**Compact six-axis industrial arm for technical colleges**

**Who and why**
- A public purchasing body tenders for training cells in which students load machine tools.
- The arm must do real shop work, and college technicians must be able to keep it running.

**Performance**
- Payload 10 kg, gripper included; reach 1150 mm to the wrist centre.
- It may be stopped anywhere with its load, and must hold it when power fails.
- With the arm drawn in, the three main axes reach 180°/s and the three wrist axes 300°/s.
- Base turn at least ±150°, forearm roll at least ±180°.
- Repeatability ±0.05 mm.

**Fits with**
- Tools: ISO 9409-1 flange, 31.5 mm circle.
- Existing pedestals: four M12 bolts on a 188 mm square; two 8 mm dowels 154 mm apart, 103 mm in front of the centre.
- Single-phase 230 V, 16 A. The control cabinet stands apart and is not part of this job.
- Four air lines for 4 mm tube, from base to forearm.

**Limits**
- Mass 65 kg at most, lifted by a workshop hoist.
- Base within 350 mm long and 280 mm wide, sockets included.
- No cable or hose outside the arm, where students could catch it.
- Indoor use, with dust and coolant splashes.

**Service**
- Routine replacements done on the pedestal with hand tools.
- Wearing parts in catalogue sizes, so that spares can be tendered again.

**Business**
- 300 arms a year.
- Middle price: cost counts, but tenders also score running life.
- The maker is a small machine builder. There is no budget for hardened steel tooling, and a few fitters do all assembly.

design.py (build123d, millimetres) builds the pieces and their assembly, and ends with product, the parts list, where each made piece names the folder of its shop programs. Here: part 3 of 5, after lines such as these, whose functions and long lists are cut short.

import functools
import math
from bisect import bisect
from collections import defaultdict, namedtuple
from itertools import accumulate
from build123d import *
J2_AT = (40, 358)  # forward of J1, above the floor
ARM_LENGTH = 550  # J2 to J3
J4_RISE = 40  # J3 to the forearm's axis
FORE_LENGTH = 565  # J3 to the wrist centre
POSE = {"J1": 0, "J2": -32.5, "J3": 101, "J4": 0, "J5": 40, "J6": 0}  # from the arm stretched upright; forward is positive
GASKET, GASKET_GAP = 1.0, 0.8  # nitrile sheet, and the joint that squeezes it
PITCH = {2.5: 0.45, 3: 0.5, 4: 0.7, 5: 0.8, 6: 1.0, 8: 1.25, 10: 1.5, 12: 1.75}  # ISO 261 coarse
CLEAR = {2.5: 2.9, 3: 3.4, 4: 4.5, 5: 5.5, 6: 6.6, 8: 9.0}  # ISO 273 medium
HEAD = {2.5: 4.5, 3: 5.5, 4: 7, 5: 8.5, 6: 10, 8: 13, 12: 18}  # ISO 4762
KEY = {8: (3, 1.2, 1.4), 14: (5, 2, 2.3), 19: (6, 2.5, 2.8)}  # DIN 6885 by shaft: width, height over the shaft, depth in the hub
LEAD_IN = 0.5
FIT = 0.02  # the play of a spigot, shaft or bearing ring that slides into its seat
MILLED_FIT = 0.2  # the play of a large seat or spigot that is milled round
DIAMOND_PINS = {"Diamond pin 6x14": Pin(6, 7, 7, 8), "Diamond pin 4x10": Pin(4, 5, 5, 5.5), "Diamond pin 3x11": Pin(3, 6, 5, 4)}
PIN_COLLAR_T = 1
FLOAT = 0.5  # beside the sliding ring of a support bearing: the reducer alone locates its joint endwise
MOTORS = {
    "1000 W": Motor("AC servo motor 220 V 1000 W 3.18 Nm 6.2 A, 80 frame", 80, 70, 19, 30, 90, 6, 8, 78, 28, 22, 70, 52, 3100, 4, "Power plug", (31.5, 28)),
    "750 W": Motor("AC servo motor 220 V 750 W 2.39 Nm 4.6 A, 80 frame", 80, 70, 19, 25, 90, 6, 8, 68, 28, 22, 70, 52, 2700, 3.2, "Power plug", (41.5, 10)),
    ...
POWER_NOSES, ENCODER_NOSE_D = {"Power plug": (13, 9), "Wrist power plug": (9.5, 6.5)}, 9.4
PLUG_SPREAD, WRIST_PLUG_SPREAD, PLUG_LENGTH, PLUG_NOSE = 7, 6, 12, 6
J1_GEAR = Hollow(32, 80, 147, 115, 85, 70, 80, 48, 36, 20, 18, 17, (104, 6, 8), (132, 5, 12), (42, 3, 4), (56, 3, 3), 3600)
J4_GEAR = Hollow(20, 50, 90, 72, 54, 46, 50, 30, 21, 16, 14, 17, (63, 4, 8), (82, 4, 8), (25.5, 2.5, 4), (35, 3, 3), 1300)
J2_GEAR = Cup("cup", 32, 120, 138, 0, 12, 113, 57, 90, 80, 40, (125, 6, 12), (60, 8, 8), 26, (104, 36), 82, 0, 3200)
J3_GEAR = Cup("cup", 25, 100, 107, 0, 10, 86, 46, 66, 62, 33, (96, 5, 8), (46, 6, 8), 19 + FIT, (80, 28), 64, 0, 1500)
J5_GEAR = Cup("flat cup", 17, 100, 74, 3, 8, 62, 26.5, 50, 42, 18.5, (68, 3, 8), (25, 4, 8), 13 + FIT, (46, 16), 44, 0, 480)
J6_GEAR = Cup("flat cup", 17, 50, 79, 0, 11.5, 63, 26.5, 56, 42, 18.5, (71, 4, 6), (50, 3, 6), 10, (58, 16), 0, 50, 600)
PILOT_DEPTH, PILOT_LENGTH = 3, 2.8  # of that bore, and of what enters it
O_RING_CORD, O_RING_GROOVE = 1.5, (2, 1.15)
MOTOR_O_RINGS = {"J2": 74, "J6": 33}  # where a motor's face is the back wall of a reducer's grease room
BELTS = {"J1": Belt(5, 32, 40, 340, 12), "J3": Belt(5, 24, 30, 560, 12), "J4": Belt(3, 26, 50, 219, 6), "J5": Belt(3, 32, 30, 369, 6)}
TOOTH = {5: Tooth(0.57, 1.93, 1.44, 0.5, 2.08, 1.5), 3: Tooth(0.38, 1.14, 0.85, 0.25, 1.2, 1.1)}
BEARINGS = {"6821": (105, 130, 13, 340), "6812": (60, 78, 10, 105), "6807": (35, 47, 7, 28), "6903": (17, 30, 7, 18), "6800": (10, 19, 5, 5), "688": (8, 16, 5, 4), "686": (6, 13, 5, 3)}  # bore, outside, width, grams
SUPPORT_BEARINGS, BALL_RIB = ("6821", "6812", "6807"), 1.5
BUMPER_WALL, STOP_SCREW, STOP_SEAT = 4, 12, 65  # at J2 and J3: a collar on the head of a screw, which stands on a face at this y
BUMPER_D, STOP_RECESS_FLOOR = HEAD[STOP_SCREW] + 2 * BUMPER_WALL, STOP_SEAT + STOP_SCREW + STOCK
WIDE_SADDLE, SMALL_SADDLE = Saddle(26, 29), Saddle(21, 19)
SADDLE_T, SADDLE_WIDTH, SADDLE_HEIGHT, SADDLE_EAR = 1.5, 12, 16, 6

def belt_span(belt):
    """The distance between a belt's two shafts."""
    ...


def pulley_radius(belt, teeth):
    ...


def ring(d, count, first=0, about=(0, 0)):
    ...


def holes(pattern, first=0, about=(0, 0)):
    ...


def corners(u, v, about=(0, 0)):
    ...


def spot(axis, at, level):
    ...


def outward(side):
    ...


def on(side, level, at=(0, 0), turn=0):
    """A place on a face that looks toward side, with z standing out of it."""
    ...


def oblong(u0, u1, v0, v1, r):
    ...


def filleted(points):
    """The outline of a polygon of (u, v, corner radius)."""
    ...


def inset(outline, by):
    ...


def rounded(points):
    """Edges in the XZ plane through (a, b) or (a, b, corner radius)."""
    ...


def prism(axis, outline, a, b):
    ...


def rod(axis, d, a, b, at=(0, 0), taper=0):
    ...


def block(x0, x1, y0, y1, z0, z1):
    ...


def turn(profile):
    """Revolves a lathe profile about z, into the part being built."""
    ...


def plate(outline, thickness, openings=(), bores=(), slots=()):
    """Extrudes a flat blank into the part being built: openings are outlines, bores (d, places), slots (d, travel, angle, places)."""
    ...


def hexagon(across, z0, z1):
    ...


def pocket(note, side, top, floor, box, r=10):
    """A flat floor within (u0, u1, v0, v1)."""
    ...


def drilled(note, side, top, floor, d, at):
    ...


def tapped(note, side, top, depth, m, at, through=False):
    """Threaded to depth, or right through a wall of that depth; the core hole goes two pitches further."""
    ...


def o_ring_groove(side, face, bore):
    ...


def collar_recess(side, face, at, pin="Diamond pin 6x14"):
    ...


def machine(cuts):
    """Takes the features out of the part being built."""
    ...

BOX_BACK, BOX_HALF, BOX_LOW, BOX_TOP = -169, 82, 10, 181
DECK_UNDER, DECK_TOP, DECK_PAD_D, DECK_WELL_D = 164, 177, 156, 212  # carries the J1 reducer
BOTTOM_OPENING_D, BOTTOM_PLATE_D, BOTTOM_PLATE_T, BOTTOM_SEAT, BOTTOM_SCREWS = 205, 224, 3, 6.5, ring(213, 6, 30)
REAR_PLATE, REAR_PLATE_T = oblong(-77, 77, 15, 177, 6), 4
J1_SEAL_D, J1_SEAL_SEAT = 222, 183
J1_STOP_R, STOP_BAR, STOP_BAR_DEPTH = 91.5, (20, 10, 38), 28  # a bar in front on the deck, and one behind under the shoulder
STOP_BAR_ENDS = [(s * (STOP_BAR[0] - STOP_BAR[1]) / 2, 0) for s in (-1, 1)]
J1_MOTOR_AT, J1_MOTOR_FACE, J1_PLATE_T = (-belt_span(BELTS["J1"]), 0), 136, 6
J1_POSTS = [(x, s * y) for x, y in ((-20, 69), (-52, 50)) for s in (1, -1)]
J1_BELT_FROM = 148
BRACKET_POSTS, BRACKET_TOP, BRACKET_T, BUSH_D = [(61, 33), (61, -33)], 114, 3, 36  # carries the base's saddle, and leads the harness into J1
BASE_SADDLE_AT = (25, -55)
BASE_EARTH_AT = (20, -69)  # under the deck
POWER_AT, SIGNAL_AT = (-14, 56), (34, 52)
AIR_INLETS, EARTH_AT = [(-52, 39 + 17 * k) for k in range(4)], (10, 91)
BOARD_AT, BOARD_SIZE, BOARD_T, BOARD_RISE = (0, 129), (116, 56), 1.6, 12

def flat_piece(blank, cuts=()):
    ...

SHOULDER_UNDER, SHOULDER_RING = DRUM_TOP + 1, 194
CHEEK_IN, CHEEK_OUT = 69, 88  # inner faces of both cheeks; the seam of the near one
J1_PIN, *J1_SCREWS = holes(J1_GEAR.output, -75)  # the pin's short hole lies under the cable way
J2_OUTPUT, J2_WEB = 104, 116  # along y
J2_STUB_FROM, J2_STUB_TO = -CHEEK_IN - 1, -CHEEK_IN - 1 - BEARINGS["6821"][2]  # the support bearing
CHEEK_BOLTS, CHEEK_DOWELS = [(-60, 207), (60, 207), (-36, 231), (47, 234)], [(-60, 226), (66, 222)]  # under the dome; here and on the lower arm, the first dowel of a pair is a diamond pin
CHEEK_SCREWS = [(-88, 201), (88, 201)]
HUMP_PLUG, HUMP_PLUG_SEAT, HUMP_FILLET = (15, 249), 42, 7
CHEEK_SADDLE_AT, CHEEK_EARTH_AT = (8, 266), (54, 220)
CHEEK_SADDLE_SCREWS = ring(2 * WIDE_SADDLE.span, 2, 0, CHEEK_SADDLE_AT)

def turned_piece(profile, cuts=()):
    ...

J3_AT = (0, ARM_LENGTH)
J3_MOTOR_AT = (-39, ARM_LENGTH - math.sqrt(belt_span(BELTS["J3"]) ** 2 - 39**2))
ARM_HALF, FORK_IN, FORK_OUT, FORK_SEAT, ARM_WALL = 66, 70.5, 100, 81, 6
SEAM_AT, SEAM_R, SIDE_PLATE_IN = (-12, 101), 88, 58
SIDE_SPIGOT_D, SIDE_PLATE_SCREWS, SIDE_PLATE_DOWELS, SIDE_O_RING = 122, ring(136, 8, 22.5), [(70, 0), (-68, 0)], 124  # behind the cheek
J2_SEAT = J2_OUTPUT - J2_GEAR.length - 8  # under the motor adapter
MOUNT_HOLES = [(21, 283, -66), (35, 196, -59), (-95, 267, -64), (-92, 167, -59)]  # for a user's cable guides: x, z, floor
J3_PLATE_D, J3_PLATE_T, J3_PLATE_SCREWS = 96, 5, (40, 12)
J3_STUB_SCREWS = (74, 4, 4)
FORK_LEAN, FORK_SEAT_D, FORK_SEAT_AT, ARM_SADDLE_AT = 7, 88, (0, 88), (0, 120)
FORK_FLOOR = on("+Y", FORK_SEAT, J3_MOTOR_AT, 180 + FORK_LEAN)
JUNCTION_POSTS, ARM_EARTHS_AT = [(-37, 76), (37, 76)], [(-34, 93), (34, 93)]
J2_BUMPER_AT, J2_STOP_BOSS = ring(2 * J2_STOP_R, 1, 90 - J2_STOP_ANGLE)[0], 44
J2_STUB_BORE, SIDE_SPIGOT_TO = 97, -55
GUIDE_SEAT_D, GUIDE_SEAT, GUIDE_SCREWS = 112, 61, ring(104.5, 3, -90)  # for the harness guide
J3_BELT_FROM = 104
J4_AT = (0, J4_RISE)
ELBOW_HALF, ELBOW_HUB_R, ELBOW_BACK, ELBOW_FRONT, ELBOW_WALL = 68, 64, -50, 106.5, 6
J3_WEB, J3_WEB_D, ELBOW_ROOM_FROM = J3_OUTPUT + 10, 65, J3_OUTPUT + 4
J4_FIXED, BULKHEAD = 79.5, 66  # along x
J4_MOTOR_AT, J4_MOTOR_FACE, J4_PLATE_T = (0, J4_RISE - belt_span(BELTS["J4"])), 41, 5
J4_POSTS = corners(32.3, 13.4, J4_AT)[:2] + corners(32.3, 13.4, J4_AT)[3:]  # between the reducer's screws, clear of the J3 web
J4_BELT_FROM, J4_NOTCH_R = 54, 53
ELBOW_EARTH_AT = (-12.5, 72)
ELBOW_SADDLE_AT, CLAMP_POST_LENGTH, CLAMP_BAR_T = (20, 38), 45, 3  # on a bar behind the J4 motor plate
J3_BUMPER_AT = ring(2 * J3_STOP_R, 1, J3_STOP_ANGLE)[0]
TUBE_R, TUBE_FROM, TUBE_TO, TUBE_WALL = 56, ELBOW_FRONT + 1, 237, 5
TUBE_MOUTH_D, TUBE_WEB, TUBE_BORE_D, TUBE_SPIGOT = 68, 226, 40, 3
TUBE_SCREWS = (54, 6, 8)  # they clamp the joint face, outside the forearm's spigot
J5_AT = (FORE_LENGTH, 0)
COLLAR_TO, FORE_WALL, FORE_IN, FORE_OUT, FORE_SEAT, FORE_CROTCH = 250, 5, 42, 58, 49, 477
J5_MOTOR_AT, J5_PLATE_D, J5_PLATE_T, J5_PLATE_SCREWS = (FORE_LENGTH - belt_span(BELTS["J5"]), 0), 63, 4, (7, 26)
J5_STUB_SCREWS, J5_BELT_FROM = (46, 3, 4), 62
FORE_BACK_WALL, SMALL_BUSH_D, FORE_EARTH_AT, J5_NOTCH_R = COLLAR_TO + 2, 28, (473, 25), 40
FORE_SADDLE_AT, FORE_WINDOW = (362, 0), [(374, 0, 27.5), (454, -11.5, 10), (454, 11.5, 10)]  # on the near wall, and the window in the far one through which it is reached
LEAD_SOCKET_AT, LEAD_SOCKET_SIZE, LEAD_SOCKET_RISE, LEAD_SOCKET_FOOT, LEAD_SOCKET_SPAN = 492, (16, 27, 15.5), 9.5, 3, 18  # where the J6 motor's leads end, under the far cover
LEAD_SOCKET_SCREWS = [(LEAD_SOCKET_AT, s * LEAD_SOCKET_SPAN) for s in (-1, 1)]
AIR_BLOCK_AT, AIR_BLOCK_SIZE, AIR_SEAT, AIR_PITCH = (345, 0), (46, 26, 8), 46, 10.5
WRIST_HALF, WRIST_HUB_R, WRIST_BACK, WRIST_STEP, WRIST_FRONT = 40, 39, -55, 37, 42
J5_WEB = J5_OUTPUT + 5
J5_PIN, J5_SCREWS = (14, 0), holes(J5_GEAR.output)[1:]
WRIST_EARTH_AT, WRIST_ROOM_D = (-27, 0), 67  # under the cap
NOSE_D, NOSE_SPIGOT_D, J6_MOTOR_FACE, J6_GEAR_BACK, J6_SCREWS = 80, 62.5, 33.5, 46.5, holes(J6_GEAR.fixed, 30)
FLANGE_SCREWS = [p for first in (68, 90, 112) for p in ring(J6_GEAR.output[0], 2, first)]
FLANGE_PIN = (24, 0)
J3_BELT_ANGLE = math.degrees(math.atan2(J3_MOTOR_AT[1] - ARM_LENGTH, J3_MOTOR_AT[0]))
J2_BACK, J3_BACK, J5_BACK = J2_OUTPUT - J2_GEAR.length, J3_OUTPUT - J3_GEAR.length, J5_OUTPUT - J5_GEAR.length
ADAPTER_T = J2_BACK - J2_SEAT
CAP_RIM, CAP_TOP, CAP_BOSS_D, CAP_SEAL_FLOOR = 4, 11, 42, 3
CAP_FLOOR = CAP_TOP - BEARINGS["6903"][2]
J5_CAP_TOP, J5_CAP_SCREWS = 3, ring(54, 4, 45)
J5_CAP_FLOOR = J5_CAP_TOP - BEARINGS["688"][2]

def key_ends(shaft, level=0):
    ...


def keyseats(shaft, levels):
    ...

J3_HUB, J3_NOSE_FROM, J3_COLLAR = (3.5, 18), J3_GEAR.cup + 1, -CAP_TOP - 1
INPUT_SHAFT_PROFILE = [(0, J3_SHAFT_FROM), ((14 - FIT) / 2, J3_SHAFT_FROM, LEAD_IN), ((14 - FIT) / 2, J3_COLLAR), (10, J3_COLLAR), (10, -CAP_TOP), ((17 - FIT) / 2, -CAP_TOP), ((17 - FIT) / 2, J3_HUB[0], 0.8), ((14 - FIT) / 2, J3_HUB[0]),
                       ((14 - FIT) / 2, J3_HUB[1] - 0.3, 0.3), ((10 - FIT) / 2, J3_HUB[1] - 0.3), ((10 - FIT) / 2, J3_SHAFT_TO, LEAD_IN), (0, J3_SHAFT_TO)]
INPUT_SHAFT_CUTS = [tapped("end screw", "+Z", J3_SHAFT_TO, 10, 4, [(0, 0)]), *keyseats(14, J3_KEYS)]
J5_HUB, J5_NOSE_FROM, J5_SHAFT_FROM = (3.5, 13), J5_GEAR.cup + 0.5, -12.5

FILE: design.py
J5_KEYS = [sum(J5_HUB) / 2, (J5_SHAFT_FROM - J5_CAP_TOP) / 2]
J5_SHAFT_PROFILE = [(0, J5_SHAFT_FROM), ((8 - FIT) / 2, J5_SHAFT_FROM, LEAD_IN), ((8 - FIT) / 2, -J5_CAP_FLOOR), (5.2, -J5_CAP_FLOOR), (5.2, J5_HUB[0]), ((8 - FIT) / 2, J5_HUB[0]), ((8 - FIT) / 2, J5_NOSE_FROM, 0.3),
                    ((6 - FIT) / 2, J5_NOSE_FROM), ((6 - FIT) / 2, J5_NOSE_FROM + BEARINGS["686"][2], LEAD_IN), (0, J5_NOSE_FROM + BEARINGS["686"][2])]
J5_SHAFT_CUTS = keyseats(8, J5_KEYS)


def make_j3_input_shaft():
    return turned_piece(INPUT_SHAFT_PROFILE, INPUT_SHAFT_CUTS)


def make_j5_input_shaft():
    return turned_piece(J5_SHAFT_PROFILE, J5_SHAFT_CUTS)


SPACER_PROFILE = [(5.1, J3_HUB[1], 0.3), (7.8, J3_HUB[1]), (7.8, J3_NOSE_FROM - 1.5, 0.3), (6.3, J3_NOSE_FROM - 1.5), (6.3, J3_NOSE_FROM), (5.1, J3_NOSE_FROM)]


def make_j3_spacer():
    return turned_piece(SPACER_PROFILE)


def stub(bearing, flange, thickness, pilot, reach, bore, screws):
    """A hollow journal in a fork cheek, lined up by its bearing and then screwed tight; its flange lies on z = 0."""
    journal, width, pilot = BEARINGS[bearing][0] - FIT, BEARINGS[bearing][2], pilot - MILLED_FIT
    profile = [(bore / 2, -reach - width, 0.8), (journal / 2, -reach - width, LEAD_IN), (journal / 2, FLOAT - reach), (pilot / 2, FLOAT - reach, 0.3), (pilot / 2, 0), (flange / 2, 0, 0.3), (flange / 2, thickness, 0.3), (bore / 2, thickness, 2)]
    return profile, [drilled("screws", "+Z", thickness, -1, CLEAR[screws[1]], holes(screws, 45))]


J3_STUB_T, J5_STUB_T = 5, 4
J3_STUB_PROFILE, J3_STUB_CUTS = stub("6812", 84, J3_STUB_T, 64, FORK_SEAT - ELBOW_HALF, 50, J3_STUB_SCREWS)
J5_STUB_PROFILE, J5_STUB_CUTS = stub("6807", 54, J5_STUB_T, 38, FORE_SEAT - WRIST_HALF, 28, J5_STUB_SCREWS)


def make_j3_stub():
    return turned_piece(J3_STUB_PROFILE, J3_STUB_CUTS)


def make_j5_stub():
    return turned_piece(J5_STUB_PROFILE, J5_STUB_CUTS)


GEAR_SPIGOT, SLEEVE_T = 4, 3
RING_PULLEYS, PULLEY_RECESS = {"J1": 14, "J4": 9.5}, 3  # their length beyond a hollow input shaft, and over it


def sleeve(gear, outside, inside, beyond):
    """Keeps the cables off a hollow input shaft; its flange lies on the output's spigot, at z = 0."""
    length, flange = GEAR_SPIGOT + gear.flange_length + gear.body_length + gear.tail + beyond, gear.sleeve[0] + 7
    profile = [(inside / 2, -length, 0.5), (outside / 2, -length, 0.3), (outside / 2, 0), (flange / 2, 0), (flange / 2, SLEEVE_T, 0.3), (inside / 2, SLEEVE_T, 2)]
    return profile, [drilled("screws", "+Z", SLEEVE_T, -1, CLEAR[3], holes(gear.sleeve))]


J1_SLEEVE_PROFILE, J1_SLEEVE_CUTS = sleeve(J1_GEAR, 34.5, 30, RING_PULLEYS["J1"] + 2)
J4_SLEEVE_PROFILE, J4_SLEEVE_CUTS = sleeve(J4_GEAR, 20.2, 18.4, RING_PULLEYS["J4"] + 2)


def make_j1_sleeve():
    return turned_piece(J1_SLEEVE_PROFILE, J1_SLEEVE_CUTS)


def make_j4_sleeve():
    return turned_piece(J4_SLEEVE_PROFILE, J4_SLEEVE_CUTS)


# ---------------------------------------------------------------- What holds and guides the harness
def bent_saddle(size):
    """It stands on z = 0, and the harness passes along y."""
    half, high, t, end = size.room / 2, SADDLE_HEIGHT, SADDLE_T, size.span + SADDLE_EAR
    top, under = [(half + t, high + t, 2 * t), (half + t, t, t), (end, t)], [(end, 0), (half, 0, 2 * t), (half, high, t)]
    left = lambda points: [(-x, *rest) for x, *rest in points[::-1]]
    points = [*under, *left(under), *left(top), *top, under[0]]
    with BuildPart() as saddle:
        extrude(Face(Wire(rounded(points))), SADDLE_WIDTH / 2, both=True)
        with Locations((-size.span, 0, t), (size.span, 0, t)):
            Hole(CLEAR[4] / 2)
    return saddle.part


def make_harness_saddle():
    return bent_saddle(WIDE_SADDLE)


def make_small_saddle():
    return bent_saddle(SMALL_SADDLE)


# The guide lines the J2 stub and covers the motor's back. It turns with the arm, and its saddle takes the harness on the axis, so that the loop keeps its length.
# It stands on z, at the levels that it has along -y; the window leads to the motor's plugs and past the motor into the arm.
LOOP_PLATE_T = 4
GUIDE_FACE, GUIDE_R, GUIDE_BORE_R, GUIDE_FLANGE_T, GUIDE_ROOF = CHEEK_OUT + LOOP_PLATE_T, J2_STUB_BORE / 2 - MILLED_FIT, 46, 3, 8
GUIDE_SADDLE_AT, GUIDE_WINDOW = (0, 9), (-31, 31, 18, 56)
GUIDE_BACK, GUIDE_FLANGE_R, ENCODER_ROOM_R = GUIDE_SEAT - GUIDE_FLANGE_T, GUIDE_SEAT_D / 2 - MILLED_FIT, MOTORS["1000 W"].encoder_d / 2 + 1
GUIDE_PROFILE = [(0, GUIDE_FACE - 2), (ENCODER_ROOM_R, GUIDE_FACE - 2), (ENCODER_ROOM_R, GUIDE_FACE - GUIDE_ROOF), (GUIDE_BORE_R, GUIDE_FACE - GUIDE_ROOF), (GUIDE_BORE_R, GUIDE_BACK, 1.5),
                 (GUIDE_FLANGE_R, GUIDE_BACK, 0.3), (GUIDE_FLANGE_R, GUIDE_SEAT), (GUIDE_R, GUIDE_SEAT), (GUIDE_R, GUIDE_FACE, 1), (0, GUIDE_FACE)]

GUIDE_CUTS = [
    pocket("window", "+Z", GUIDE_FACE, GUIDE_FACE - GUIDE_ROOF - 0.5, GUIDE_WINDOW, 5),
    tapped("saddle", "+Z", GUIDE_FACE, GUIDE_ROOF, 4, ring(2 * WIDE_SADDLE.span, 2, 0, GUIDE_SADDLE_AT), True),
]
GUIDE_HOLES = [drilled("screws", "-Z", GUIDE_BACK, GUIDE_SEAT + 1, CLEAR[3], GUIDE_SCREWS)]
# The loop slides on the guide and on this plate, which lies level with it and covers the cheek's bore and the bearing.
LOOP_PLATE_BLANK = dict(outline=[*((*at, 8) for at in CHEEK_SADDLE_SCREWS[::-1]), (84, 316, 7), (*J2_AT, -GUIDE_R - 1), (-22, 370, 10)], thickness=LOOP_PLATE_T, bores=[(CLEAR[4], CHEEK_SADDLE_SCREWS)])


def make_j2_harness_guide():
    return turned_piece(GUIDE_PROFILE, GUIDE_CUTS + GUIDE_HOLES)


def make_loop_plate():
    return flat_piece(LOOP_PLATE_BLANK)


# The forearm's harness plugs in on this plate, under the cable cover; the J4 motor's leads pass beneath it.
JUNCTION_RISE, JUNCTION_T, JUNCTION_SOCKETS = 8, 3, {"J5": (22.5, 56), "J6": (-22.5, 56)}
UNION_AT, UNION_SIZE, UNION_SPAN, UNION_PORTS = (0, 28), (19, 26, 21.5), 14, [(-4.5, 8.5), (-4.5, 17), (4.5, 17), (4.5, 8.5)]  # the air's coupling block
JUNCTION_EDGE = [(21, 20, 5), (46, 48, 5), (43, 82, 5)]
JUNCTION_SCREWS = [*ring(2 * UNION_SPAN, 2, 0, UNION_AT), *(p for at in JUNCTION_SOCKETS.values() for p in ring(2 * LEAD_SOCKET_SPAN, 2, 0, at))]
JUNCTION_BLANK = dict(outline=filleted([*JUNCTION_EDGE, *((-u, v, r) for u, v, r in JUNCTION_EDGE[::-1])]), thickness=JUNCTION_T, bores=[(CLEAR[3], JUNCTION_POSTS)])
JUNCTION_CUTS = [tapped("sockets and coupling block", "+Z", JUNCTION_T, JUNCTION_T, 3, JUNCTION_SCREWS, True)]
CLAMP_BAR_BLANK = dict(outline=oblong(-SMALL_SADDLE.span - SADDLE_EAR, SMALL_SADDLE.span + SADDLE_EAR, -SADDLE_WIDTH / 2, SADDLE_WIDTH / 2, 3), thickness=CLAMP_BAR_T, bores=[(CLEAR[4], ring(2 * SMALL_SADDLE.span, 2))])


def make_junction_plate():
    return flat_piece(JUNCTION_BLANK, JUNCTION_CUTS)


def make_clamp_bar():
    return flat_piece(CLAMP_BAR_BLANK)


# ---------------------------------------------------------------- Bought parts
RUN = 0.1  # between the parts of a unit that turn on each other
MOTOR_PILOT, MOTOR_SHOULDER, SOCKET_DEPTH = 2.5, 3, 10


def pierce(d, places, z0, z1):
    add([rod("Z", d, z0, z1, at) for at in places], mode=Mode.SUBTRACT)


def threads(m, places, z0, z1, male=False):
    return [{"male": male, "d": m, "pitch": PITCH[m], "from": [u, v, z0], "to": [u, v, z1]} for u, v in places]


def key_on(shaft, z0, z1):
    add(block(-KEY[shaft][0] / 2 + 0.01, KEY[shaft][0] / 2 - 0.01, 0, shaft / 2 + KEY[shaft][1], z0, z1))


def keyway_in(shaft, z0, z1):
    add(block(-KEY[shaft][0] / 2, KEY[shaft][0] / 2, 0, shaft / 2 + KEY[shaft][2], z0, z1), mode=Mode.SUBTRACT)


def end_screw(motor):
    return 6 if motor.shaft > 14 else 4 if motor.shaft > 8 else 3


def socket_places(motor):
    """The mouths of the power and the encoder socket, or the places where flying leads come out; z points along the leads."""
    if motor.socket:
        spread = PLUG_SPREAD if motor.plug == "Power plug" else WRIST_PLUG_SPREAD
        return [Pos(s * spread, motor.socket[0], -motor.stator - motor.socket[1]) * Rot(0, 180, 0) for s in (1, -1)]
    return [Pos(s * 2.5, motor.frame / 2 + 4, SOCKET_DEPTH - motor.stator - motor.brake) for s in (1, -1)]


def plug_nose(name):
    """A power plug's has one corner cut off as its key, the encoder plug's a flat."""
    if name not in POWER_NOSES:
        return rod("Z", ENCODER_NOSE_D, 0, -PLUG_NOSE) - block(-5, 5, ENCODER_NOSE_D / 2 - 0.6, 6, 1, -PLUG_NOSE - 1)
    u, v = (size / 2 for size in POWER_NOSES[name])
    return Solid.extrude(Face(Wire.make_polygon([(-u, -v, 0), (u, -v, 0), (u, v - 2, 0), (u - 2, v, 0), (-u, v, 0)])), (0, 0, -PLUG_NOSE))


def sockets_in(power_plug, places):
    add([place * plug_nose(name) for name, place in zip((power_plug, "Encoder plug"), places)], mode=Mode.SUBTRACT)


def make_stator(motor):
    screws, shaft, magnets = ring(motor.pcd, 4, 45), motor.shaft / 2 + 1.5 + RUN, motor.frame / 4 + 0.5
    with BuildPart() as stator:
        with BuildSketch():
            RectangleRounded(motor.frame, motor.frame, motor.frame / 10)
        extrude(amount=-motor.stator)
        add(rod("Z", motor.pilot - FIT, 0, MOTOR_PILOT))
        relief = HEAD[motor.screw] / 2 + 0.4
        add([prism("Z", [(u, v, relief), (2 * u, 2 * v, motor.frame / 2)], -motor.flange, -motor.stator - 1) for u, v in screws], mode=Mode.SUBTRACT)
        pierce(CLEAR[motor.screw], screws, 1, -motor.flange - 1)
        pierce(2 * shaft, [(0, 0)], MOTOR_SHOULDER, -motor.stator)
        pierce(2 * magnets, [(0, 0)], -12 + RUN, 10 - motor.stator - RUN)
    return stator.part


def make_rotor(motor):
    shaft, magnets, back = motor.shaft / 2 + 1.5, motor.frame / 4, -motor.stator - motor.brake - 8
    with BuildPart() as rotor:
        turn([(0, back), (shaft, back), (shaft, 10 - motor.stator), (magnets, 10 - motor.stator), (magnets, -12), (shaft, -12), (shaft, MOTOR_SHOULDER), ((motor.shaft - FIT) / 2, MOTOR_SHOULDER), ((motor.shaft - FIT) / 2, motor.shaft_length, LEAD_IN), (0, motor.shaft_length)])
        key_on(motor.shaft, MOTOR_SHOULDER + 2, motor.shaft_length - 1.5)
        pierce(end_screw(motor), [(0, 0)], motor.shaft_length, motor.shaft_length - 3 * end_screw(motor))
    return rotor.part


def make_brake(motor):
    back, (u, v, level) = -motor.stator - motor.brake, socket_places(motor)[0].position
    with BuildPart() as brake:
        add(rod("Z", motor.brake_d, -motor.stator, back))
        if motor.socket:
            half = u + POWER_NOSES[motor.plug][0] / 2 + 1.5
            add(block(-half, half, motor.brake_d / 4, v + 6, level, level + SOCKET_DEPTH))
            sockets_in(motor.plug, socket_places(motor))
        else:
            add(block(-u - 3.5, u + 3.5, motor.brake_d / 4, v + 3.5, back, level))
        pierce(motor.shaft + 3 + 2 * RUN, [(0, 0)], -motor.stator, back)
    return brake.part


def make_encoder(motor):
    top, hole = -motor.stator - motor.brake, motor.shaft / 2 + 1.5 + RUN
    return turned_piece([(0, top - motor.encoder), (motor.encoder_d / 2, top - motor.encoder, 2), (motor.encoder_d / 2, top), (hole, top), (hole, top - 9), (0, top - 9)])


def make_plug(name):
    with BuildPart() as plug:
        with BuildSketch():
            RectangleRounded(*(size + 1 for size in POWER_NOSES[name]), 1.5) if name in POWER_NOSES else Circle(ENCODER_NOSE_D / 2 + 0.5)
        extrude(amount=PLUG_LENGTH)
        add(plug_nose(name))
    return plug.part


LEAD_SOCKET_MOUTHS = [on("-X", -LEAD_SOCKET_SIZE[0] / 2, (s * WRIST_PLUG_SPREAD, LEAD_SOCKET_RISE)) for s in (-1, 1)]


def make_lead_socket():
    length, width, height = LEAD_SOCKET_SIZE
    with BuildPart() as socket:
        plate(oblong(-length / 2, length / 2, -LEAD_SOCKET_SPAN - 4, LEAD_SOCKET_SPAN + 4, 3), LEAD_SOCKET_FOOT, bores=[(CLEAR[3], ring(2 * LEAD_SOCKET_SPAN, 2, 90))])
        add(block(-length / 2, length / 2, -width / 2, width / 2, 0, height))
        sockets_in(MOTORS["100 W"].plug, LEAD_SOCKET_MOUTHS)
    return socket.part


def make_air_union():
    width, length, height = UNION_SIZE
    with BuildPart() as union:
        plate(oblong(-UNION_SPAN - 4, UNION_SPAN + 4, -5, 5, 3), LEAD_SOCKET_FOOT, bores=[(CLEAR[3], ring(2 * UNION_SPAN, 2))])
        add(block(-width / 2, width / 2, 2 - length / 2, length / 2 - 2, 0, height))
        add([rod("Y", 7.5, -length / 2, length / 2, at) for at in UNION_PORTS])
        add([rod("Y", 4, -length, length, at) for at in UNION_PORTS], mode=Mode.SUBTRACT)
    return union.part


def make_hollow_spline(gear):
    race, top, teeth, shaft = gear.body / 2 - 4, gear.body_length + gear.flange_length - 8, gear.spline / 2 + RUN, gear.shaft / 2 + RUN
    with BuildPart() as spline:
        turn([(shaft, -5), ((gear.pilot - FIT) / 2, -5, LEAD_IN), ((gear.pilot - FIT) / 2, 0), (gear.body / 2, 0, 0.5), (gear.body / 2, gear.body_length - RUN), (race - 2, gear.body_length - RUN), (race - 2, top - 3), (race, top - 3), (race, top), (teeth, top), (teeth, 2), (shaft, 2)])
        pierce(gear.fixed[1], holes(gear.fixed), 0, 2.3 * gear.fixed[1])
    return spline.part


# The screw holes, the pin and its place, of the outputs that are pinned
DOWELLED = {J1_GEAR: (J1_SCREWS, "Diamond pin 6x14", J1_PIN), J5_GEAR: (J5_SCREWS, "Diamond pin 4x10", J5_PIN), J6_GEAR: (FLANGE_SCREWS, "Diamond pin 3x11", FLANGE_PIN)}


def output_holes(gear):
    return DOWELLED[gear][0] if gear in DOWELLED else holes(gear.output)


def pin_hole_in(gear, face, depth):
    _, pin, at = DOWELLED[gear]
    pierce(DIAMOND_PINS[pin].d, [at], face, face - depth)
    machine([collar_recess("+Z", face, at, pin)])


def make_hollow_output(gear):
    race, face, teeth, shaft = gear.body / 2 - 4 + RUN, gear.body_length + gear.flange_length, gear.spline / 2, gear.shaft / 2 + RUN
    roof, flange, spigot = face - 8 + RUN, (gear.flange - FIT) / 2, (gear.spigot - FIT) / 2
    with BuildPart() as output:
        turn([(race - 2, gear.body_length), (flange, gear.body_length, 1), (flange, face, LEAD_IN), (spigot, face), (spigot, face + GEAR_SPIGOT, LEAD_IN), (shaft, face + GEAR_SPIGOT), (shaft, roof), (teeth - 1, roof), (teeth - 1, 3), (teeth, 3), (teeth, roof),
              (race, roof), (race, roof - 3 - 2 * RUN), (race - 2, roof - 3 - 2 * RUN)])
        pierce(CLEAR[gear.output[1]], output_holes(gear), gear.body_length, face)
        if gear in DOWELLED:
            pin_hole_in(gear, face, 10)
        pierce(3, holes(gear.sleeve), face + GEAR_SPIGOT, face + GEAR_SPIGOT - 7)
    return output.part


def make_hollow_generator(gear):
    cam, shaft, top = gear.spline / 2 - 1 - RUN, (gear.shaft - FIT) / 2, gear.body_length + gear.flange_length + GEAR_SPIGOT - 1
    with BuildPart() as generator:
        turn([(gear.bore / 2, -gear.tail), (shaft, -gear.tail, LEAD_IN), (shaft, 2 + RUN), (cam, 2 + RUN), (cam, 13), (shaft, 13), (shaft, top), (gear.bore / 2, top)])
        pierce(gear.pulley[1], holes(gear.pulley), -gear.tail, 8 - gear.tail)
    return generator.part


def make_cup_spline(gear):
    flange, body, teeth, race, end = (gear.flange - FIT) / 2, gear.body / 2, gear.spline / 2 + RUN, gear.out / 2 + RUN, gear.length - 3
    back = [(teeth, -2.5), ((gear.spigot - FIT) / 2, -2.5, LEAD_IN), ((gear.spigot - FIT) / 2, 0)] if gear.spigot else [(teeth, PILOT_DEPTH), (gear.pilot / 2, PILOT_DEPTH), (gear.pilot / 2, 0, 0.3)]
    step = [(body, 0, 0.3), (body, gear.flange_from)] if gear.flange_from else []
    with BuildPart() as spline:
        turn([*back, *step, (flange, gear.flange_from, 0.3), (flange, gear.flange_to, LEAD_IN), (body, gear.flange_to), (body, end, 1), (race, end), (race, gear.cup + 3 + RUN), (race + 2, gear.cup + 3 + RUN),
              (race + 2, gear.cup - RUN), (teeth, gear.cup - RUN)])
        pierce(CLEAR[gear.fixed[1]], holes(gear.fixed), 0, gear.flange_to)
        machine([o_ring_groove("-Z", 0, gear.o_rings[0])])
        if gear is J5_GEAR:
            pierce(3, J5_CAP_SCREWS, 0, 7)
    return spline.part


def make_cup_output(gear):
    teeth, race, hole = gear.spline / 2, (gear.out - FIT) / 2, gear.centre / 2
    with BuildPart() as output:
        turn([(hole, gear.cup), (teeth - 1, gear.cup), (teeth - 1, 3.5), (teeth, 3.5), (teeth, gear.cup), (race + 2, gear.cup), (race + 2, gear.cup + 3), (race, gear.cup + 3), (race, gear.length, LEAD_IN), (hole, gear.length, LEAD_IN)])
        pierce(gear.output[1], output_holes(gear), gear.length, gear.cup + 1)
        if gear in DOWELLED:
            pin_hole_in(gear, gear.length, 6)
        machine([o_ring_groove("+Z", gear.length, gear.o_rings[1])])
    return output.part


def make_cup_generator(gear, bore, hub):
    """A wave generator with a keyed hub between two levels."""
    cam, boss, top = gear.spline / 2 - 1 - RUN, bore / 2 + KEY[bore][2] + 3.5, gear.size / 2 + 3
    with BuildPart() as generator:
        turn([(bore / 2, hub[0], LEAD_IN), (boss, hub[0]), (boss, 4), (cam, 4), (cam, top), (boss, top), (boss, hub[1]), (bore / 2, hub[1])])
        keyway_in(bore, *hub)
    return generator.part


def motor_hub(motor, back):
    """The levels of a hub that is drawn onto a motor's shoulder, the motor's face lying so far behind the reducer."""
    return MOTOR_SHOULDER - back, motor.shaft_length + 0.3 - back


# Keyed pulleys: z = 0 is the belt's edge toward the hub, which reaches to the motor's shoulder. Flanges are at the hub's end (0) and the free end (1).
# No belt has to climb a flange: a driven pulley has none, except at J5, where each pulley has one, on opposite sides.
Pulley = namedtuple("Pulley", "belt teeth bore hub screw flanges")
PULLEY_RIM = {5: 2, 3: 1.5}  # by pitch: from the belt's edge to the outside of a flange
BELT_RISE = {"J1": J1_BELT_FROM - J1_MOTOR_FACE, "J3": J3_BELT_FROM - FORK_SEAT, "J4": J4_BELT_FROM - J4_MOTOR_FACE, "J5": J5_BELT_FROM - FORE_SEAT}  # from the motor's face


def motor_pulley(joint, bore, screw, flanges=(0, 1)):
    return Pulley(BELTS[joint], BELTS[joint].motor, bore, BELT_RISE[joint] - PULLEY_RIM[BELTS[joint].pitch] - MOTOR_SHOULDER, screw, flanges)


PULLEYS = {
    "J1 motor pulley": motor_pulley("J1", 19, (4, 6)),
    "J3 motor pulley": motor_pulley("J3", 14, (4, 6)),
    "J4 motor pulley": motor_pulley("J4", 8, (3, 4)),
    "J5 motor pulley": motor_pulley("J5", 8, (3, 4), (1,)),
    "J3 pulley": Pulley(BELTS["J3"], BELTS["J3"].driven, 14, 0, (4, 6), ()),
    "J5 input pulley": Pulley(BELTS["J5"], BELTS["J5"].driven, 8, 0, (3, 4), (0,)),
}


def set_screw_level(pulley):
    return -PULLEY_RIM[pulley.belt.pitch] - 3 if pulley.hub > 8 else pulley.belt.width / 2


def toothed(belt, teeth):
    """The outline of a GT pulley: each groove is a root between two rounded tips."""
    r, tooth = pulley_radius(belt, teeth), TOOTH[belt.pitch]
    half = math.degrees(tooth.half / (r + tooth.over))
    tips = [ring(2 * (r - tooth.tip), teeth, s * half) for s in (-1, 1)]
    return [circle for a, root, b in zip(tips[0], ring(2 * (r - tooth.depth + tooth.root), teeth), tips[1]) for circle in ((*a, tooth.tip), (*root, -tooth.root), (*b, tooth.tip))]


def make_pulley(pulley):
    r, rim, width = pulley_radius(pulley.belt, pulley.teeth), PULLEY_RIM[pulley.belt.pitch], pulley.belt.width
    with BuildPart() as wheel:
        add(prism("Z", toothed(pulley.belt, pulley.teeth), 1 - rim, width + rim - 1))
        for end in pulley.flanges:
            add(rod("Z", 2 * r + 5, *((-rim, 1 - rim), (width + rim - 1, width + rim))[end]))
        if pulley.hub:
            add(rod("Z", pulley.bore + 2 * pulley.screw[1], -rim - pulley.hub, 1 - rim))
        pierce(pulley.bore, [(0, 0)], -rim - pulley.hub, width + rim)
        keyway_in(pulley.bore, -rim - pulley.hub, width + rim)
        add(rod("X", pulley.screw[0], 0, r + 3, (0, set_screw_level(pulley))), mode=Mode.SUBTRACT)
    return wheel.part


def make_ring_pulley(joint, gear):
    """A pulley on the end of a hollow input shaft, which lies at z = 0."""
    length = RING_PULLEYS[joint]
    with BuildPart() as wheel:
        add(prism("Z", toothed(BELTS[joint], BELTS[joint].driven), -length, PULLEY_RECESS))
        pierce(gear.bore, [(0, 0)], -length, 0)
        pierce(gear.shaft, [(0, 0)], 0, PULLEY_RECESS)
        pierce(CLEAR[gear.pulley[1]], holes(gear.pulley), -length, 0)
    return wheel.part


def make_belt(belt):
    """A belt, with the reducer's pulley at the origin and the motor's along x."""
    # Only its back is drawn, without the teeth
    inside = [(0, 0, pulley_radius(belt, belt.driven) + 0.01), (belt_span(belt), 0, pulley_radius(belt, belt.motor) + 0.01)]
    return flat_piece(dict(outline=inset(inside, -TOOTH[belt.pitch].back), thickness=belt.width, openings=[inside]))


def make_bearing_ring(size, outer):
    bore, outside, width, _ = BEARINGS[size]
    split = round(bore + 0.32 * (outside - bore), 1) / 2
    rib = [(0, 0.3), (BALL_RIB, 0.4), (BALL_RIB, 0.6), (0, 0.7)] if size in SUPPORT_BEARINGS else []
    race = lambda r: [(r + rise, share * width) for rise, share in ((0, 0), *rib, (0, 1))]
    if outer:
        return turned_piece([(outside / 2, 0, 0.3), (outside / 2, width, 0.3), *race(split + 0.25)[::-1]])
    return turned_piece([(bore / 2, 0, 0.3), *race(split), (bore / 2, width, 0.3)])


def make_lip_seal(shaft, seat_d, width):
    # Lip and rubber case are drawn as fitted, without their preload
    r, case = shaft / 2, seat_d / 2
    return turned_piece([(r + 1, 0), (case, 0), (case, width, LEAD_IN), (case - 1.5, width), (case - 1.5, 1.5), (r + 2.2, 1.5), (r + 1.6, width - 1), (r + 0.5, width - 1), (r, width - 2)])


def make_face_seal():
    outside, inside, high = J1_SEAL_D / 2, DECK_WELL_D / 2, SHOULDER_UNDER - J1_SEAL_SEAT
    return turned_piece([(inside, 0), (outside, 0, 0.3), (outside, 2.5), (inside + 2, 2.5), (outside - 1, high), (outside - 2.2, high), (inside, 2.5)])


def make_o_ring(bore):
    with BuildPart() as o_ring:
        Torus((bore + O_RING_CORD) / 2, O_RING_CORD / 2)
    return o_ring.part


HEX_KEY = {2.5: 2, 3: 2.5, 4: 3, 5: 4, 6: 5, 8: 6, 12: 10}
BUTTON = {3: (5.7, 1.65, 2), 10: (17.5, 5.5, 6)}  # ISO 7380: head, height, key


@functools.cache
def make_screw(m, length):
    with BuildPart() as screw:
        turn([(0, -length), (m / 2, -length, m / 10), (m / 2, 0), (HEAD[m] / 2, 0), (HEAD[m] / 2, m, m / 12), (0, m)])
        add(hexagon(HEX_KEY[m], 0.45 * m, m), mode=Mode.SUBTRACT)
    return screw.part


@functools.cache
def make_button_screw(m, length):
    head, high, key = BUTTON[m]
    with BuildPart() as screw:
        turn([(0, -length), (m / 2, -length, m / 10), (m / 2, 0), (head / 2, 0), (head / 2, 0.15 * high), (0.45 * head, 0.42 * high), (0.36 * head, 0.76 * high), (0.62 * key, high), (0, high)])
        add(hexagon(key, 0.4 * high, high), mode=Mode.SUBTRACT)
    return screw.part


@functools.cache
def make_set_screw(m, length):
    with BuildPart() as screw:
        turn([(0, -length), (m / 2, -length, 0.12 * m), (m / 2, 0), (0, 0)])
        add(hexagon(m / 2, -0.52 * m, 0), mode=Mode.SUBTRACT)
    return screw.part


END_WASHERS = {6: (6.6, 22, 2), 4: (4.3, 12, 1), 3: (3.2, 9, 0.8)}  # DIN 440 and DIN 9021: bore, outside, thickness
WASHERS = {8: (8.4, 16, 1.6), 6: (6.4, 12, 1.6), 5: (5.3, 10, 1), 4: (4.3, 9, 0.8)}  # ISO 7089


def make_washer(bore, outside, thickness):
    return turned_piece([(bore / 2, 0), (outside / 2, 0), (outside / 2, thickness), (bore / 2, thickness)])


def make_dowel(d, length):
    return turned_piece([(0, 0), (d / 2, 0, d / 10), (d / 2, length, d / 10), (0, length)])


def make_diamond_pin(d, shank, head, collar):
    """The shank lies under z = 0. Four flats leave the head two lands, on y, each a third of its size wide."""
    with BuildPart() as pin:
        turn([(0, -shank), (d / 2, -shank, d / 10), (d / 2, 0), (collar / 2, 0), (collar / 2, PIN_COLLAR_T), ((d - FIT) / 2, PIN_COLLAR_T), ((d - FIT) / 2, head, d / 10), (0, head)])
        with BuildSketch(Plane.XY.offset(PIN_COLLAR_T)):
            Circle(d)
            Polygon((0.35 * d, 0), (0, 0.9 * d), (-0.35 * d, 0), (0, -0.9 * d), align=None, mode=Mode.SUBTRACT)
        extrude(amount=head, mode=Mode.SUBTRACT)
    return pin.part


def pin_on(side, level, at, centre=(0, 0)):
    """The place of a diamond pin on a joint face: its lands stand across the line to the spigot or dowel at centre."""
    axis = side[1]
    return Location(Plane(spot(axis, at, level), spot(axis, centre, 0) - spot(axis, at, 0), spot(axis, (0, 0), outward(side))))


def make_key(shaft):
    with BuildPart() as key:
        add(prism("Y", [(*p, KEY[shaft][0] / 2) for p in key_ends(shaft)], shaft / 2 + KEY[shaft][1] - KEY[shaft][0], shaft / 2 + KEY[shaft][1]))
    return key.part


POSTS = {  # thread, across flats, length, stud
    "J1 post": (6, 10, DECK_UNDER - J1_MOTOR_FACE - J1_PLATE_T, 10),
    "Bracket post": (6, 10, DECK_UNDER - BRACKET_TOP, 10),
    "J4 post": (4, 7, BULKHEAD - J4_MOTOR_FACE - J4_PLATE_T, 8),
    "Board post": (3, 5.5, BOARD_RISE - REAR_PLATE_T, REAR_PLATE_T),
    "Junction post": (3, 5.5, JUNCTION_RISE, 6),
    "Clamp post": (4, 7, CLAMP_POST_LENGTH, J4_PLATE_T),
}
FITTING_LENGTH, FITTING_THREAD = 12, 3.5


def make_post(m, across, length, stud):
    with BuildPart() as post:
        add([hexagon(across, 0, length), rod("Z", m, 0, -stud)])
        pierce(m, [(0, 0)], length, length - 2.2 * m)
    return post.part


def make_bumper():
    bore = HEAD[STOP_SCREW] / 2 - 0.2
    return turned_piece([(bore, 0, 0.4), (BUMPER_D / 2, 0), (BUMPER_D / 2, STOP_SCREW, 0.5), (bore, STOP_SCREW)])


def make_bar_bumper():
    """A length of tube, as it lies stretched round a stop bar."""
    bar = [(*end, STOP_BAR[1] / 2) for end in STOP_BAR_ENDS]
    return flat_piece(dict(outline=inset(bar, -BUMPER_WALL), thickness=STOP_BAR[2] - STOP_BAR_DEPTH - 1, openings=[inset(bar, 0.2)]))


def make_cable_bush(hole, bore, length):
    r = hole / 2 + 0.3
    return turned_piece([(bore / 2, -length, 1), (r, -length, 1.5), (r, 0), (r + 3, 0), (r + 3, 4, 1), (bore / 2, 4, 1.5)])


def make_air_fitting():
    with BuildPart() as fitting:
        turn([(1, -FITTING_THREAD), (2.5, -FITTING_THREAD, 0.4), (2.5, 0), (3.9, 0), (3.9, 9, 0.5), (2.8, 9), (2.8, 10.8), (4, 10.8), (4, FITTING_LENGTH, 0.4), (2, FITTING_LENGTH), (2, 3), (1, 3)])
        add(hexagon(8, 0, 3) - rod("Z", 2, 0, 3))
    return fitting.part


def make_air_inlet():
    with BuildPart() as inlet:
        turn([(2, -FITTING_LENGTH), (4, -FITTING_LENGTH, 0.6), (4, 0), (4.8, 0), (4.8, 9, 0.5), (2.8, 9), (2.8, 10), (4, 10), (4, 11, 0.4), (2, 11), (2, 1), (1.2, 1), (1.2, -1), (2, -1)])
        add(hexagon(11, 0, 4) - rod("Z", 4, 0, 4))
    return inlet.part


SOCKET_FLANGE_T, SOCKET_INSIDE = 3, 12


def make_socket(socket):
    # Coupling thread, contacts and the seal under the flange are drawn roughly or left out
    half, r, tail, nose = socket.flange / 2, socket.barrel / 2, socket.tail / 2, socket.nose
    with BuildPart() as shell:
        plate(oblong(-half, half, -half, half, 3), SOCKET_FLANGE_T, bores=[(CLEAR[3] - 0.3, corners(socket.pitch / 2, socket.pitch / 2))])
        turn([(0, SOCKET_INSIDE), (tail, SOCKET_INSIDE, 0.5), (tail, 0), (r, 0), (r, -nose, 0.8), (r - 2, -nose), (r - 2, -3), (0, -3)])
        add([rod("Z", socket.pin, -3, 3 - nose, at) for d, count in socket.poles for at in ring(d, count)])
        add(block(-1, 1, r - 3.2, r - 1.5, -3, 1 - nose))
        if socket.bayonet:
            add([Rot(0, 0, angle) * rod("Y", 2, r - 1, socket.bayonet / 2, (0, 3 - nose)) for angle in (0, 120, 240)])
    return shell.part


def make_thin_nut():
    with BuildPart() as nut:
        add(hexagon(13, 0, 4))
        pierce(8, [(0, 0)], 0, 4)
    return nut.part


TERMINAL_T, TOOTHED_T, TERMINAL_LENGTH, BARREL_D = 0.8, 0.5, 15, 5.6


def make_earth_terminal():
    with BuildPart() as terminal:
        plate([(0, 0, 4), (-9, 0, 2)], TERMINAL_T, bores=[(4.3, [(0, 0)])])
        add(rod("X", BARREL_D, -TERMINAL_LENGTH, -8, (0, BARREL_D / 2)))
    return terminal.part


def make_toothed_washer():
    with BuildPart() as washer:
        plate(8, TOOTHED_T, bores=[(4.3, [(0, 0)])])
        pierce(1, ring(8, 11), 1, -1)
    return washer.part


# ---------------------------------------------------------------- Where things stand
FLOOR = Location()
TURRET = Rot(0, 0, POSE["J1"])
ARM = TURRET * Pos(J2_AT[0], 0, J2_AT[1]) * Rot(0, POSE["J2"], 0)
ELBOW = ARM * Pos(0, 0, ARM_LENGTH) * Rot(0, POSE["J3"] - 90, 0)
FORE = ELBOW * Pos(0, 0, J4_RISE) * Rot(POSE["J4"], 0, 0)
WRIST = FORE * Pos(FORE_LENGTH, 0, 0) * Rot(0, POSE["J5"], 0)
FLANGE = WRIST * Rot(POSE["J6"], 0, 0)
FRAMES = {"base": FLOOR, "shoulder": TURRET, "lower arm": ARM, "elbow": ELBOW, "forearm": FORE, "wrist": WRIST, "flange": FLANGE}
LINKS = dict(zip(POSE, zip(FRAMES, list(FRAMES)[1:])))  # the link that carries each axis, and the one that it moves
REAR_OUTSIDE = BOX_BACK - GASKET_GAP - REAR_PLATE_T
SQUEEZE = (GASKET + GASKET_GAP) / 2  # from a joint face to the further side of its gasket

MOTOR_OF = {"J1": "750 W", "J2": "1000 W", "J3": "600 W", "J4": "150 W", "J5": "150 W", "J6": "100 W"}
MOTOR_PLACES = {
    "J1": on("+Z", J1_MOTOR_FACE, J1_MOTOR_AT, 180),
    "J2": ARM * on("+Y", J2_SEAT, turn=180),
    "J3": ARM * on("-Y", -FORK_SEAT, J3_MOTOR_AT),
    "J4": ELBOW * on("+X", J4_MOTOR_FACE, J4_MOTOR_AT, -90),
    "J5": FORE * on("-Y", -FORE_SEAT, J5_MOTOR_AT, 90),
    "J6": WRIST * on("+X", J6_MOTOR_FACE, turn=-90),
}
GEARS = {"J1": J1_GEAR, "J2": J2_GEAR, "J3": J3_GEAR, "J4": J4_GEAR, "J5": J5_GEAR, "J6": J6_GEAR}
# The circular spline, the output and the wave generator of each reducer
GEAR_PLACES = {
    "J1": (on("+Z", DECK_TOP, turn=22.5), TURRET * on("+Z", DECK_TOP), on("+Z", DECK_TOP)),
    "J2": (ARM * on("+Y", J2_BACK, turn=15), TURRET * on("+Y", J2_BACK, J2_AT), MOTOR_PLACES["J2"] * Pos(0, 0, ADAPTER_T)),
    "J3": (ARM * on("+Y", J3_BACK, J3_AT, -10), ELBOW * on("+Y", J3_BACK, turn=22.5), ARM * on("+Y", J3_BACK, J3_AT, 180)),
    "J4": (ELBOW * on("+X", J4_FIXED, J4_AT), FORE * on("+X", J4_FIXED, turn=22.5), ELBOW * on("+X", J4_FIXED, J4_AT)),
    "J5": (FORE * on("+Y", J5_BACK, J5_AT), WRIST * on("+Y", J5_BACK), FORE * on("+Y", J5_BACK, J5_AT)),
    "J6": (WRIST * on("+X", J6_GEAR_BACK, turn=30), FLANGE * on("+X", J6_GEAR_BACK), MOTOR_PLACES["J6"] * Pos(0, 0, J6_GEAR_BACK - J6_MOTOR_FACE)),
}
J2_HUB, J6_HUB = motor_hub(MOTORS["1000 W"], ADAPTER_T), motor_hub(MOTORS["100 W"], J6_GEAR_BACK - J6_MOTOR_FACE)
PULLEY_PLACES = {
    **{f"{joint} motor pulley": MOTOR_PLACES[joint] * Pos(0, 0, BELT_RISE[joint]) for joint in BELTS},
    "J3 pulley": GEAR_PLACES["J3"][2] * Pos(0, 0, -J3_BELT_FROM - J3_BACK) * Rot(0, 180, 0),
    "J5 input pulley": GEAR_PLACES["J5"][2] * Pos(0, 0, -J5_BELT_FROM - J5_BACK) * Rot(0, 180, 0),
}
# With the reducer's pulley at the origin, and the motor's along x
BELT_PLACES = {"J1": on("+Z", J1_BELT_FROM, turn=180), "J3": ARM * on("-Y", -J3_BELT_FROM, J3_AT, J3_BELT_ANGLE), "J4": ELBOW * on("+X", J4_BELT_FROM, J4_AT, -90), "J5": FORE * on("-Y", -J5_BELT_FROM, J5_AT, 180)}
SLEEVE_PLACES = {j: GEAR_PLACES[j][1] * Pos(0, 0, GEARS[j].body_length + GEARS[j].flange_length + GEAR_SPIGOT) for j in ("J1", "J4")}
BEARING_PLACES = {
    "6821": ARM * on("-Y", J2_STUB_FROM),
    "6812": ELBOW * on("-Y", ELBOW_HALF),
    "6807": WRIST * on("-Y", WRIST_HALF),
    "6903": ARM * on("-Y", J3_BACK - CAP_FLOOR, J3_AT),
    "6800": ARM * on("+Y", J3_BACK + J3_NOSE_FROM, J3_AT),
    "688": FORE * on("-Y", J5_BACK - J5_CAP_FLOOR, J5_AT),
    "686": FORE * on("+Y", J5_BACK + J5_NOSE_FROM, J5_AT),
}
O_RINGS = {  # bore, and the face that has its groove, with z going into it
    **{f"{joint} O-ring": (GEARS[joint].o_rings[0], GEAR_PLACES[joint][0]) for joint in ("J2", "J3", "J5", "J6")},
    **{f"{joint} output O-ring": (GEARS[joint].o_rings[1], GEAR_PLACES[joint][1] * on("-Z", GEARS[joint].length)) for joint in ("J2", "J3", "J5", "J6")},
    **{f"{joint} motor O-ring": (bore, MOTOR_PLACES[joint]) for joint, bore in MOTOR_O_RINGS.items()},
    "Side plate O-ring": (SIDE_O_RING, ARM * on("-Y", -SIDE_PLATE_IN)),
}
STOP_BARS = [Pos(J1_STOP_R, 0, DECK_TOP - STOP_BAR_DEPTH), TURRET * on("-Z", SHOULDER_UNDER + STOP_BAR_DEPTH, (-J1_STOP_R, 0))]
LEAD_SOCKET = FORE * on("+Y", FORE_SEAT, (LEAD_SOCKET_AT, 0))
PLUG_PLACES = {joint: [MOTOR_PLACES[joint] * mouth for mouth in socket_places(MOTORS[size])] for joint, size in MOTOR_OF.items()} | {"J6": [LEAD_SOCKET * mouth for mouth in LEAD_SOCKET_MOUTHS]}
FORK = ARM * FORK_FLOOR
JUNCTION = FORK * Pos(0, 0, JUNCTION_RISE + JUNCTION_T)
JUNCTION_SOCKET_PLACES = {joint: JUNCTION * on("+Z", 0, at, -90) for joint, at in JUNCTION_SOCKETS.items()}

JUNCTION_PLUGS = {joint: [place * mouth for mouth in LEAD_SOCKET_MOUTHS] for joint, place in JUNCTION_SOCKET_PLACES.items()}
GUIDE = ARM * on("-Y", 0)
SMALL_BUSHES = [ELBOW * on("-X", J4_MOTOR_FACE, J4_AT), FORE * on("-X", TUBE_TO - TUBE_SPIGOT)]  # keep the harness off the edges at both ends of J4
REAR = on("+X", REAR_OUTSIDE)
SOCKET_PLACES = {"Power socket": REAR * Pos(*POWER_AT, REAR_PLATE_T), "Signal socket": REAR * Pos(*SIGNAL_AT, -SOCKET_FLANGE_T)}
BOTTOM_OUTSIDE = BOTTOM_SEAT - GASKET_GAP - BOTTOM_PLATE_T
AIR_BLOCK = FORE * on("+Z", AIR_SEAT + GASKET_GAP, AIR_BLOCK_AT)
EARTHS = [  # link, place, length of the screw
    ("base", REAR * Pos(*EARTH_AT, REAR_PLATE_T), 5),
    ("base", on("-Z", DECK_UNDER, BASE_EARTH_AT), 8),
    ("shoulder", TURRET * on("-Y", -CHEEK_OUT, CHEEK_EARTH_AT), 8),
    ("lower arm", FORK * on("+Z", 0, ARM_EARTHS_AT[0], 180), 8),
    ("elbow", ELBOW * on("-X", ELBOW_BACK, ELBOW_EARTH_AT, -90), 8),
    ("forearm", FORE * on("+Y", FORE_SEAT, FORE_EARTH_AT), 8),
    ("wrist", WRIST * on("-X", WRIST_BACK, WRIST_EARTH_AT, 125), 8),
    ("lower arm", FORK * Pos(*ARM_EARTHS_AT[1]), 8),
]
# The harness is clamped on both sides of J1, J2, J3 and J4: link, place, saddle, length of its screws
Clamp = namedtuple("Clamp", "link place size screw")
CLAMPS = {
    "base": Clamp("base", on("-Z", BRACKET_TOP - BRACKET_T, BASE_SADDLE_AT, -90), WIDE_SADDLE, 5),
    "cheek": Clamp("shoulder", TURRET * on("-Y", -GUIDE_FACE, CHEEK_SADDLE_AT), WIDE_SADDLE, 12),
    "guide": Clamp("lower arm", GUIDE * Pos(*GUIDE_SADDLE_AT, GUIDE_FACE), WIDE_SADDLE, 10),
    "fork": Clamp("lower arm", FORK * Pos(*ARM_SADDLE_AT), SMALL_SADDLE, 8),
    "elbow": Clamp("elbow", ELBOW * on("-X", J4_MOTOR_FACE - CLAMP_POST_LENGTH - CLAMP_BAR_T, ELBOW_SADDLE_AT, 90), SMALL_SADDLE, 12),
    "forearm": Clamp("forearm", FORE * on("+Y", -FORE_IN, FORE_SADDLE_AT, -90), SMALL_SADDLE, 10),
}
Fixing = namedtuple("Fixing", "name body places washer")


def screws(m, length, body, frame, side, level, at, kind="Screw", washer=False):
    """Screws with their heads, or their washers, on a face that looks toward side."""
    rise = WASHERS[m][2] if washer else 0
    return Fixing(f"{kind} M{m:g}x{length}", body, [frame * on(side, level + outward(side) * rise, p) for p in at], f"Washer M{m}" if washer else None)


def motor_screws(joint, length):
    motor = MOTORS[MOTOR_OF[joint]]
    return screws(motor.screw, length, LINKS[joint][0] if joint != "J2" else "lower arm", MOTOR_PLACES[joint], "-Z", -motor.flange, ring(motor.pcd, 4, 45))


def set_screw(name, body):
    pulley = PULLEYS[name]
    return screws(*pulley.screw, body, PULLEY_PLACES[name], "+X", (pulley.bore - FIT) / 2 + pulley.screw[1], [(0, set_screw_level(pulley))], "Set screw")


# Every screw goes in with medium thread locker, which also seals the holes that pass through a wall; it isn't listed
FIXINGS = {
    "J1 sleeve": screws(3, 8, "shoulder", SLEEVE_PLACES["J1"], "+Z", SLEEVE_T, holes(J1_GEAR.sleeve)),
    "J1 output": screws(5, 30, "shoulder", GEAR_PLACES["J1"][1], "-Z", J1_GEAR.body_length, J1_SCREWS, washer=True),
    "J2 stop": screws(STOP_SCREW, 20, "lower arm", ARM, "+Y", STOP_SEAT, [J2_BUMPER_AT]),
    "J3 stop": screws(STOP_SCREW, 16, "elbow", ELBOW, "+Y", STOP_SEAT, [J3_BUMPER_AT]),
    "inspection plug": screws(10, 12, "shoulder", TURRET, "+X", HUMP_PLUG_SEAT, [HUMP_PLUG], "Button screw"),
    "J1 reducer": screws(6, 25, "base", FLOOR, "-Z", DECK_UNDER, holes(J1_GEAR.fixed, 22.5)),
    "J1 pulley": screws(3, 20, "J1 input", GEAR_PLACES["J1"][2], "-Z", -J1_GEAR.tail - RING_PULLEYS["J1"], holes(J1_GEAR.pulley)),
    "J1 motor": motor_screws("J1", 14),
    "J1 motor pulley": set_screw("J1 motor pulley", "J1 rotor"),
    "J1 plate": screws(6, 16, "base", FLOOR, "-Z", J1_MOTOR_FACE, J1_POSTS),
    "bracket": screws(6, 10, "base", FLOOR, "-Z", BRACKET_TOP - BRACKET_T, BRACKET_POSTS),
    "J2 motor": motor_screws("J2", 14),
    "J2 shaft end": screws(6, 16, "J2 input", GEAR_PLACES["J2"][2], "+Z", J2_HUB[1] + END_WASHERS[6][2], [(0, 0)]),
    "J2 reducer": screws(6, 30, "lower arm", GEAR_PLACES["J2"][0], "+Z", J2_GEAR.flange_to, holes(J2_GEAR.fixed)),
    "harness guide": screws(3, 8, "lower arm", GUIDE, "-Z", GUIDE_BACK, GUIDE_SCREWS),
    "side plate": screws(5, 12, "lower arm", ARM, "-Y", -61.5, SIDE_PLATE_SCREWS),
    **{f"mount hole {k}": screws(4, 6, "lower arm", ARM, "-Y", floor, [(u, v)]) for k, (u, v, floor) in enumerate(MOUNT_HOLES)},
    "J2 output": screws(8, 25, "shoulder", TURRET, "+Y", J2_WEB, holes(J2_GEAR.output, 0, J2_AT), washer=True),
    "grease plug": screws(10, 12, "shoulder", TURRET, "+Y", J2_WEB, [J2_AT], "Button screw"),
    "cheek bolts": screws(6, 22, "shoulder", TURRET, "-Y", -81, CHEEK_BOLTS),
    "cheek screws": screws(4, 12, "shoulder", TURRET, "-Y", -74, CHEEK_SCREWS),
    "J3 output": screws(6, 20, "elbow", ELBOW, "+Y", J3_WEB, holes(J3_GEAR.output, 22.5), washer=True),
    "J3 pulley": set_screw("J3 pulley", "J3 input"),
    "J3 reducer": screws(5, 22, "lower arm", ARM, "-Y", J3_BACK - CAP_RIM, holes(J3_GEAR.fixed, 10, J3_AT)),
    "J3 shaft end": screws(4, 10, "J3 input", GEAR_PLACES["J3"][2], "+Z", J3_NOSE_FROM + BEARINGS["6800"][2] + END_WASHERS[4][2], [(0, 0)]),
    "J3 stub": screws(4, 14, "lower arm", ARM, "+Y", FORK_SEAT + J3_STUB_T, holes(J3_STUB_SCREWS, 45, J3_AT)),
    "J3 motor": motor_screws("J3", 12),
    "J3 motor pulley": set_screw("J3 motor pulley", "J3 rotor"),
    "J3 plate": screws(5, 14, "lower arm", ARM, "-Y", -FORK_SEAT - J3_PLATE_T, corners(*J3_PLATE_SCREWS, J3_MOTOR_AT)),
    "J4 sleeve": screws(3, 8, "forearm", SLEEVE_PLACES["J4"], "+Z", SLEEVE_T, holes(J4_GEAR.sleeve)),
    "J4 output": screws(4, 20, "forearm", GEAR_PLACES["J4"][1], "-Z", J4_GEAR.body_length, holes(J4_GEAR.output)),
    "J4 reducer": screws(4, 20, "elbow", ELBOW, "-X", BULKHEAD, holes(J4_GEAR.fixed, 0, J4_AT)),
    "J4 pulley": screws(2.5, 16, "J4 input", GEAR_PLACES["J4"][2], "-Z", -J4_GEAR.tail - RING_PULLEYS["J4"], holes(J4_GEAR.pulley)),
    "J4 motor": motor_screws("J4", 8),
    "J4 motor pulley": set_screw("J4 motor pulley", "J4 rotor"),
    "J4 plate": screws(4, 10, "elbow", ELBOW, "-X", J4_MOTOR_FACE, J4_POSTS),
    "tube": screws(6, 25, "forearm", FORE, "-X", TUBE_WEB, holes(TUBE_SCREWS), washer=True),
    "J5 cap": screws(3, 8, "forearm", GEAR_PLACES["J5"][0], "-Z", -J5_CAP_TOP, J5_CAP_SCREWS, "Button screw"),
    "J5 reducer": screws(3, 12, "forearm", FORE, "-Y", J5_BACK + J5_GEAR.flange_from, holes(J5_GEAR.fixed, 0, J5_AT)),
    "J5 input pulley": set_screw("J5 input pulley", "J5 input"),
    "J5 output": screws(4, 12, "wrist", WRIST, "+Y", J5_WEB, J5_SCREWS, washer=True),
    "J5 stub": screws(3, 10, "forearm", FORE, "+Y", FORE_SEAT + J5_STUB_T, holes(J5_STUB_SCREWS, 45, J5_AT)),
    "J5 motor": motor_screws("J5", 8),
    "J5 motor pulley": set_screw("J5 motor pulley", "J5 rotor"),
    "J5 plate": screws(3, 10, "forearm", FORE, "-Y", -FORE_SEAT - J5_PLATE_T, corners(*J5_PLATE_SCREWS, J5_MOTOR_AT)),
    "J6 motor": motor_screws("J6", 10),
    "lead socket": screws(3, 8, "forearm", FORE, "+Y", FORE_SEAT + LEAD_SOCKET_FOOT, LEAD_SOCKET_SCREWS),
    "J6 reducer": screws(4, 25, "wrist", GEAR_PLACES["J6"][0], "+Z", J6_GEAR.flange_to, holes(J6_GEAR.fixed)),
    "J6 shaft end": screws(3, 8, "J6 input", GEAR_PLACES["J6"][2], "+Z", J6_HUB[1] + END_WASHERS[3][2], [(0, 0)]),
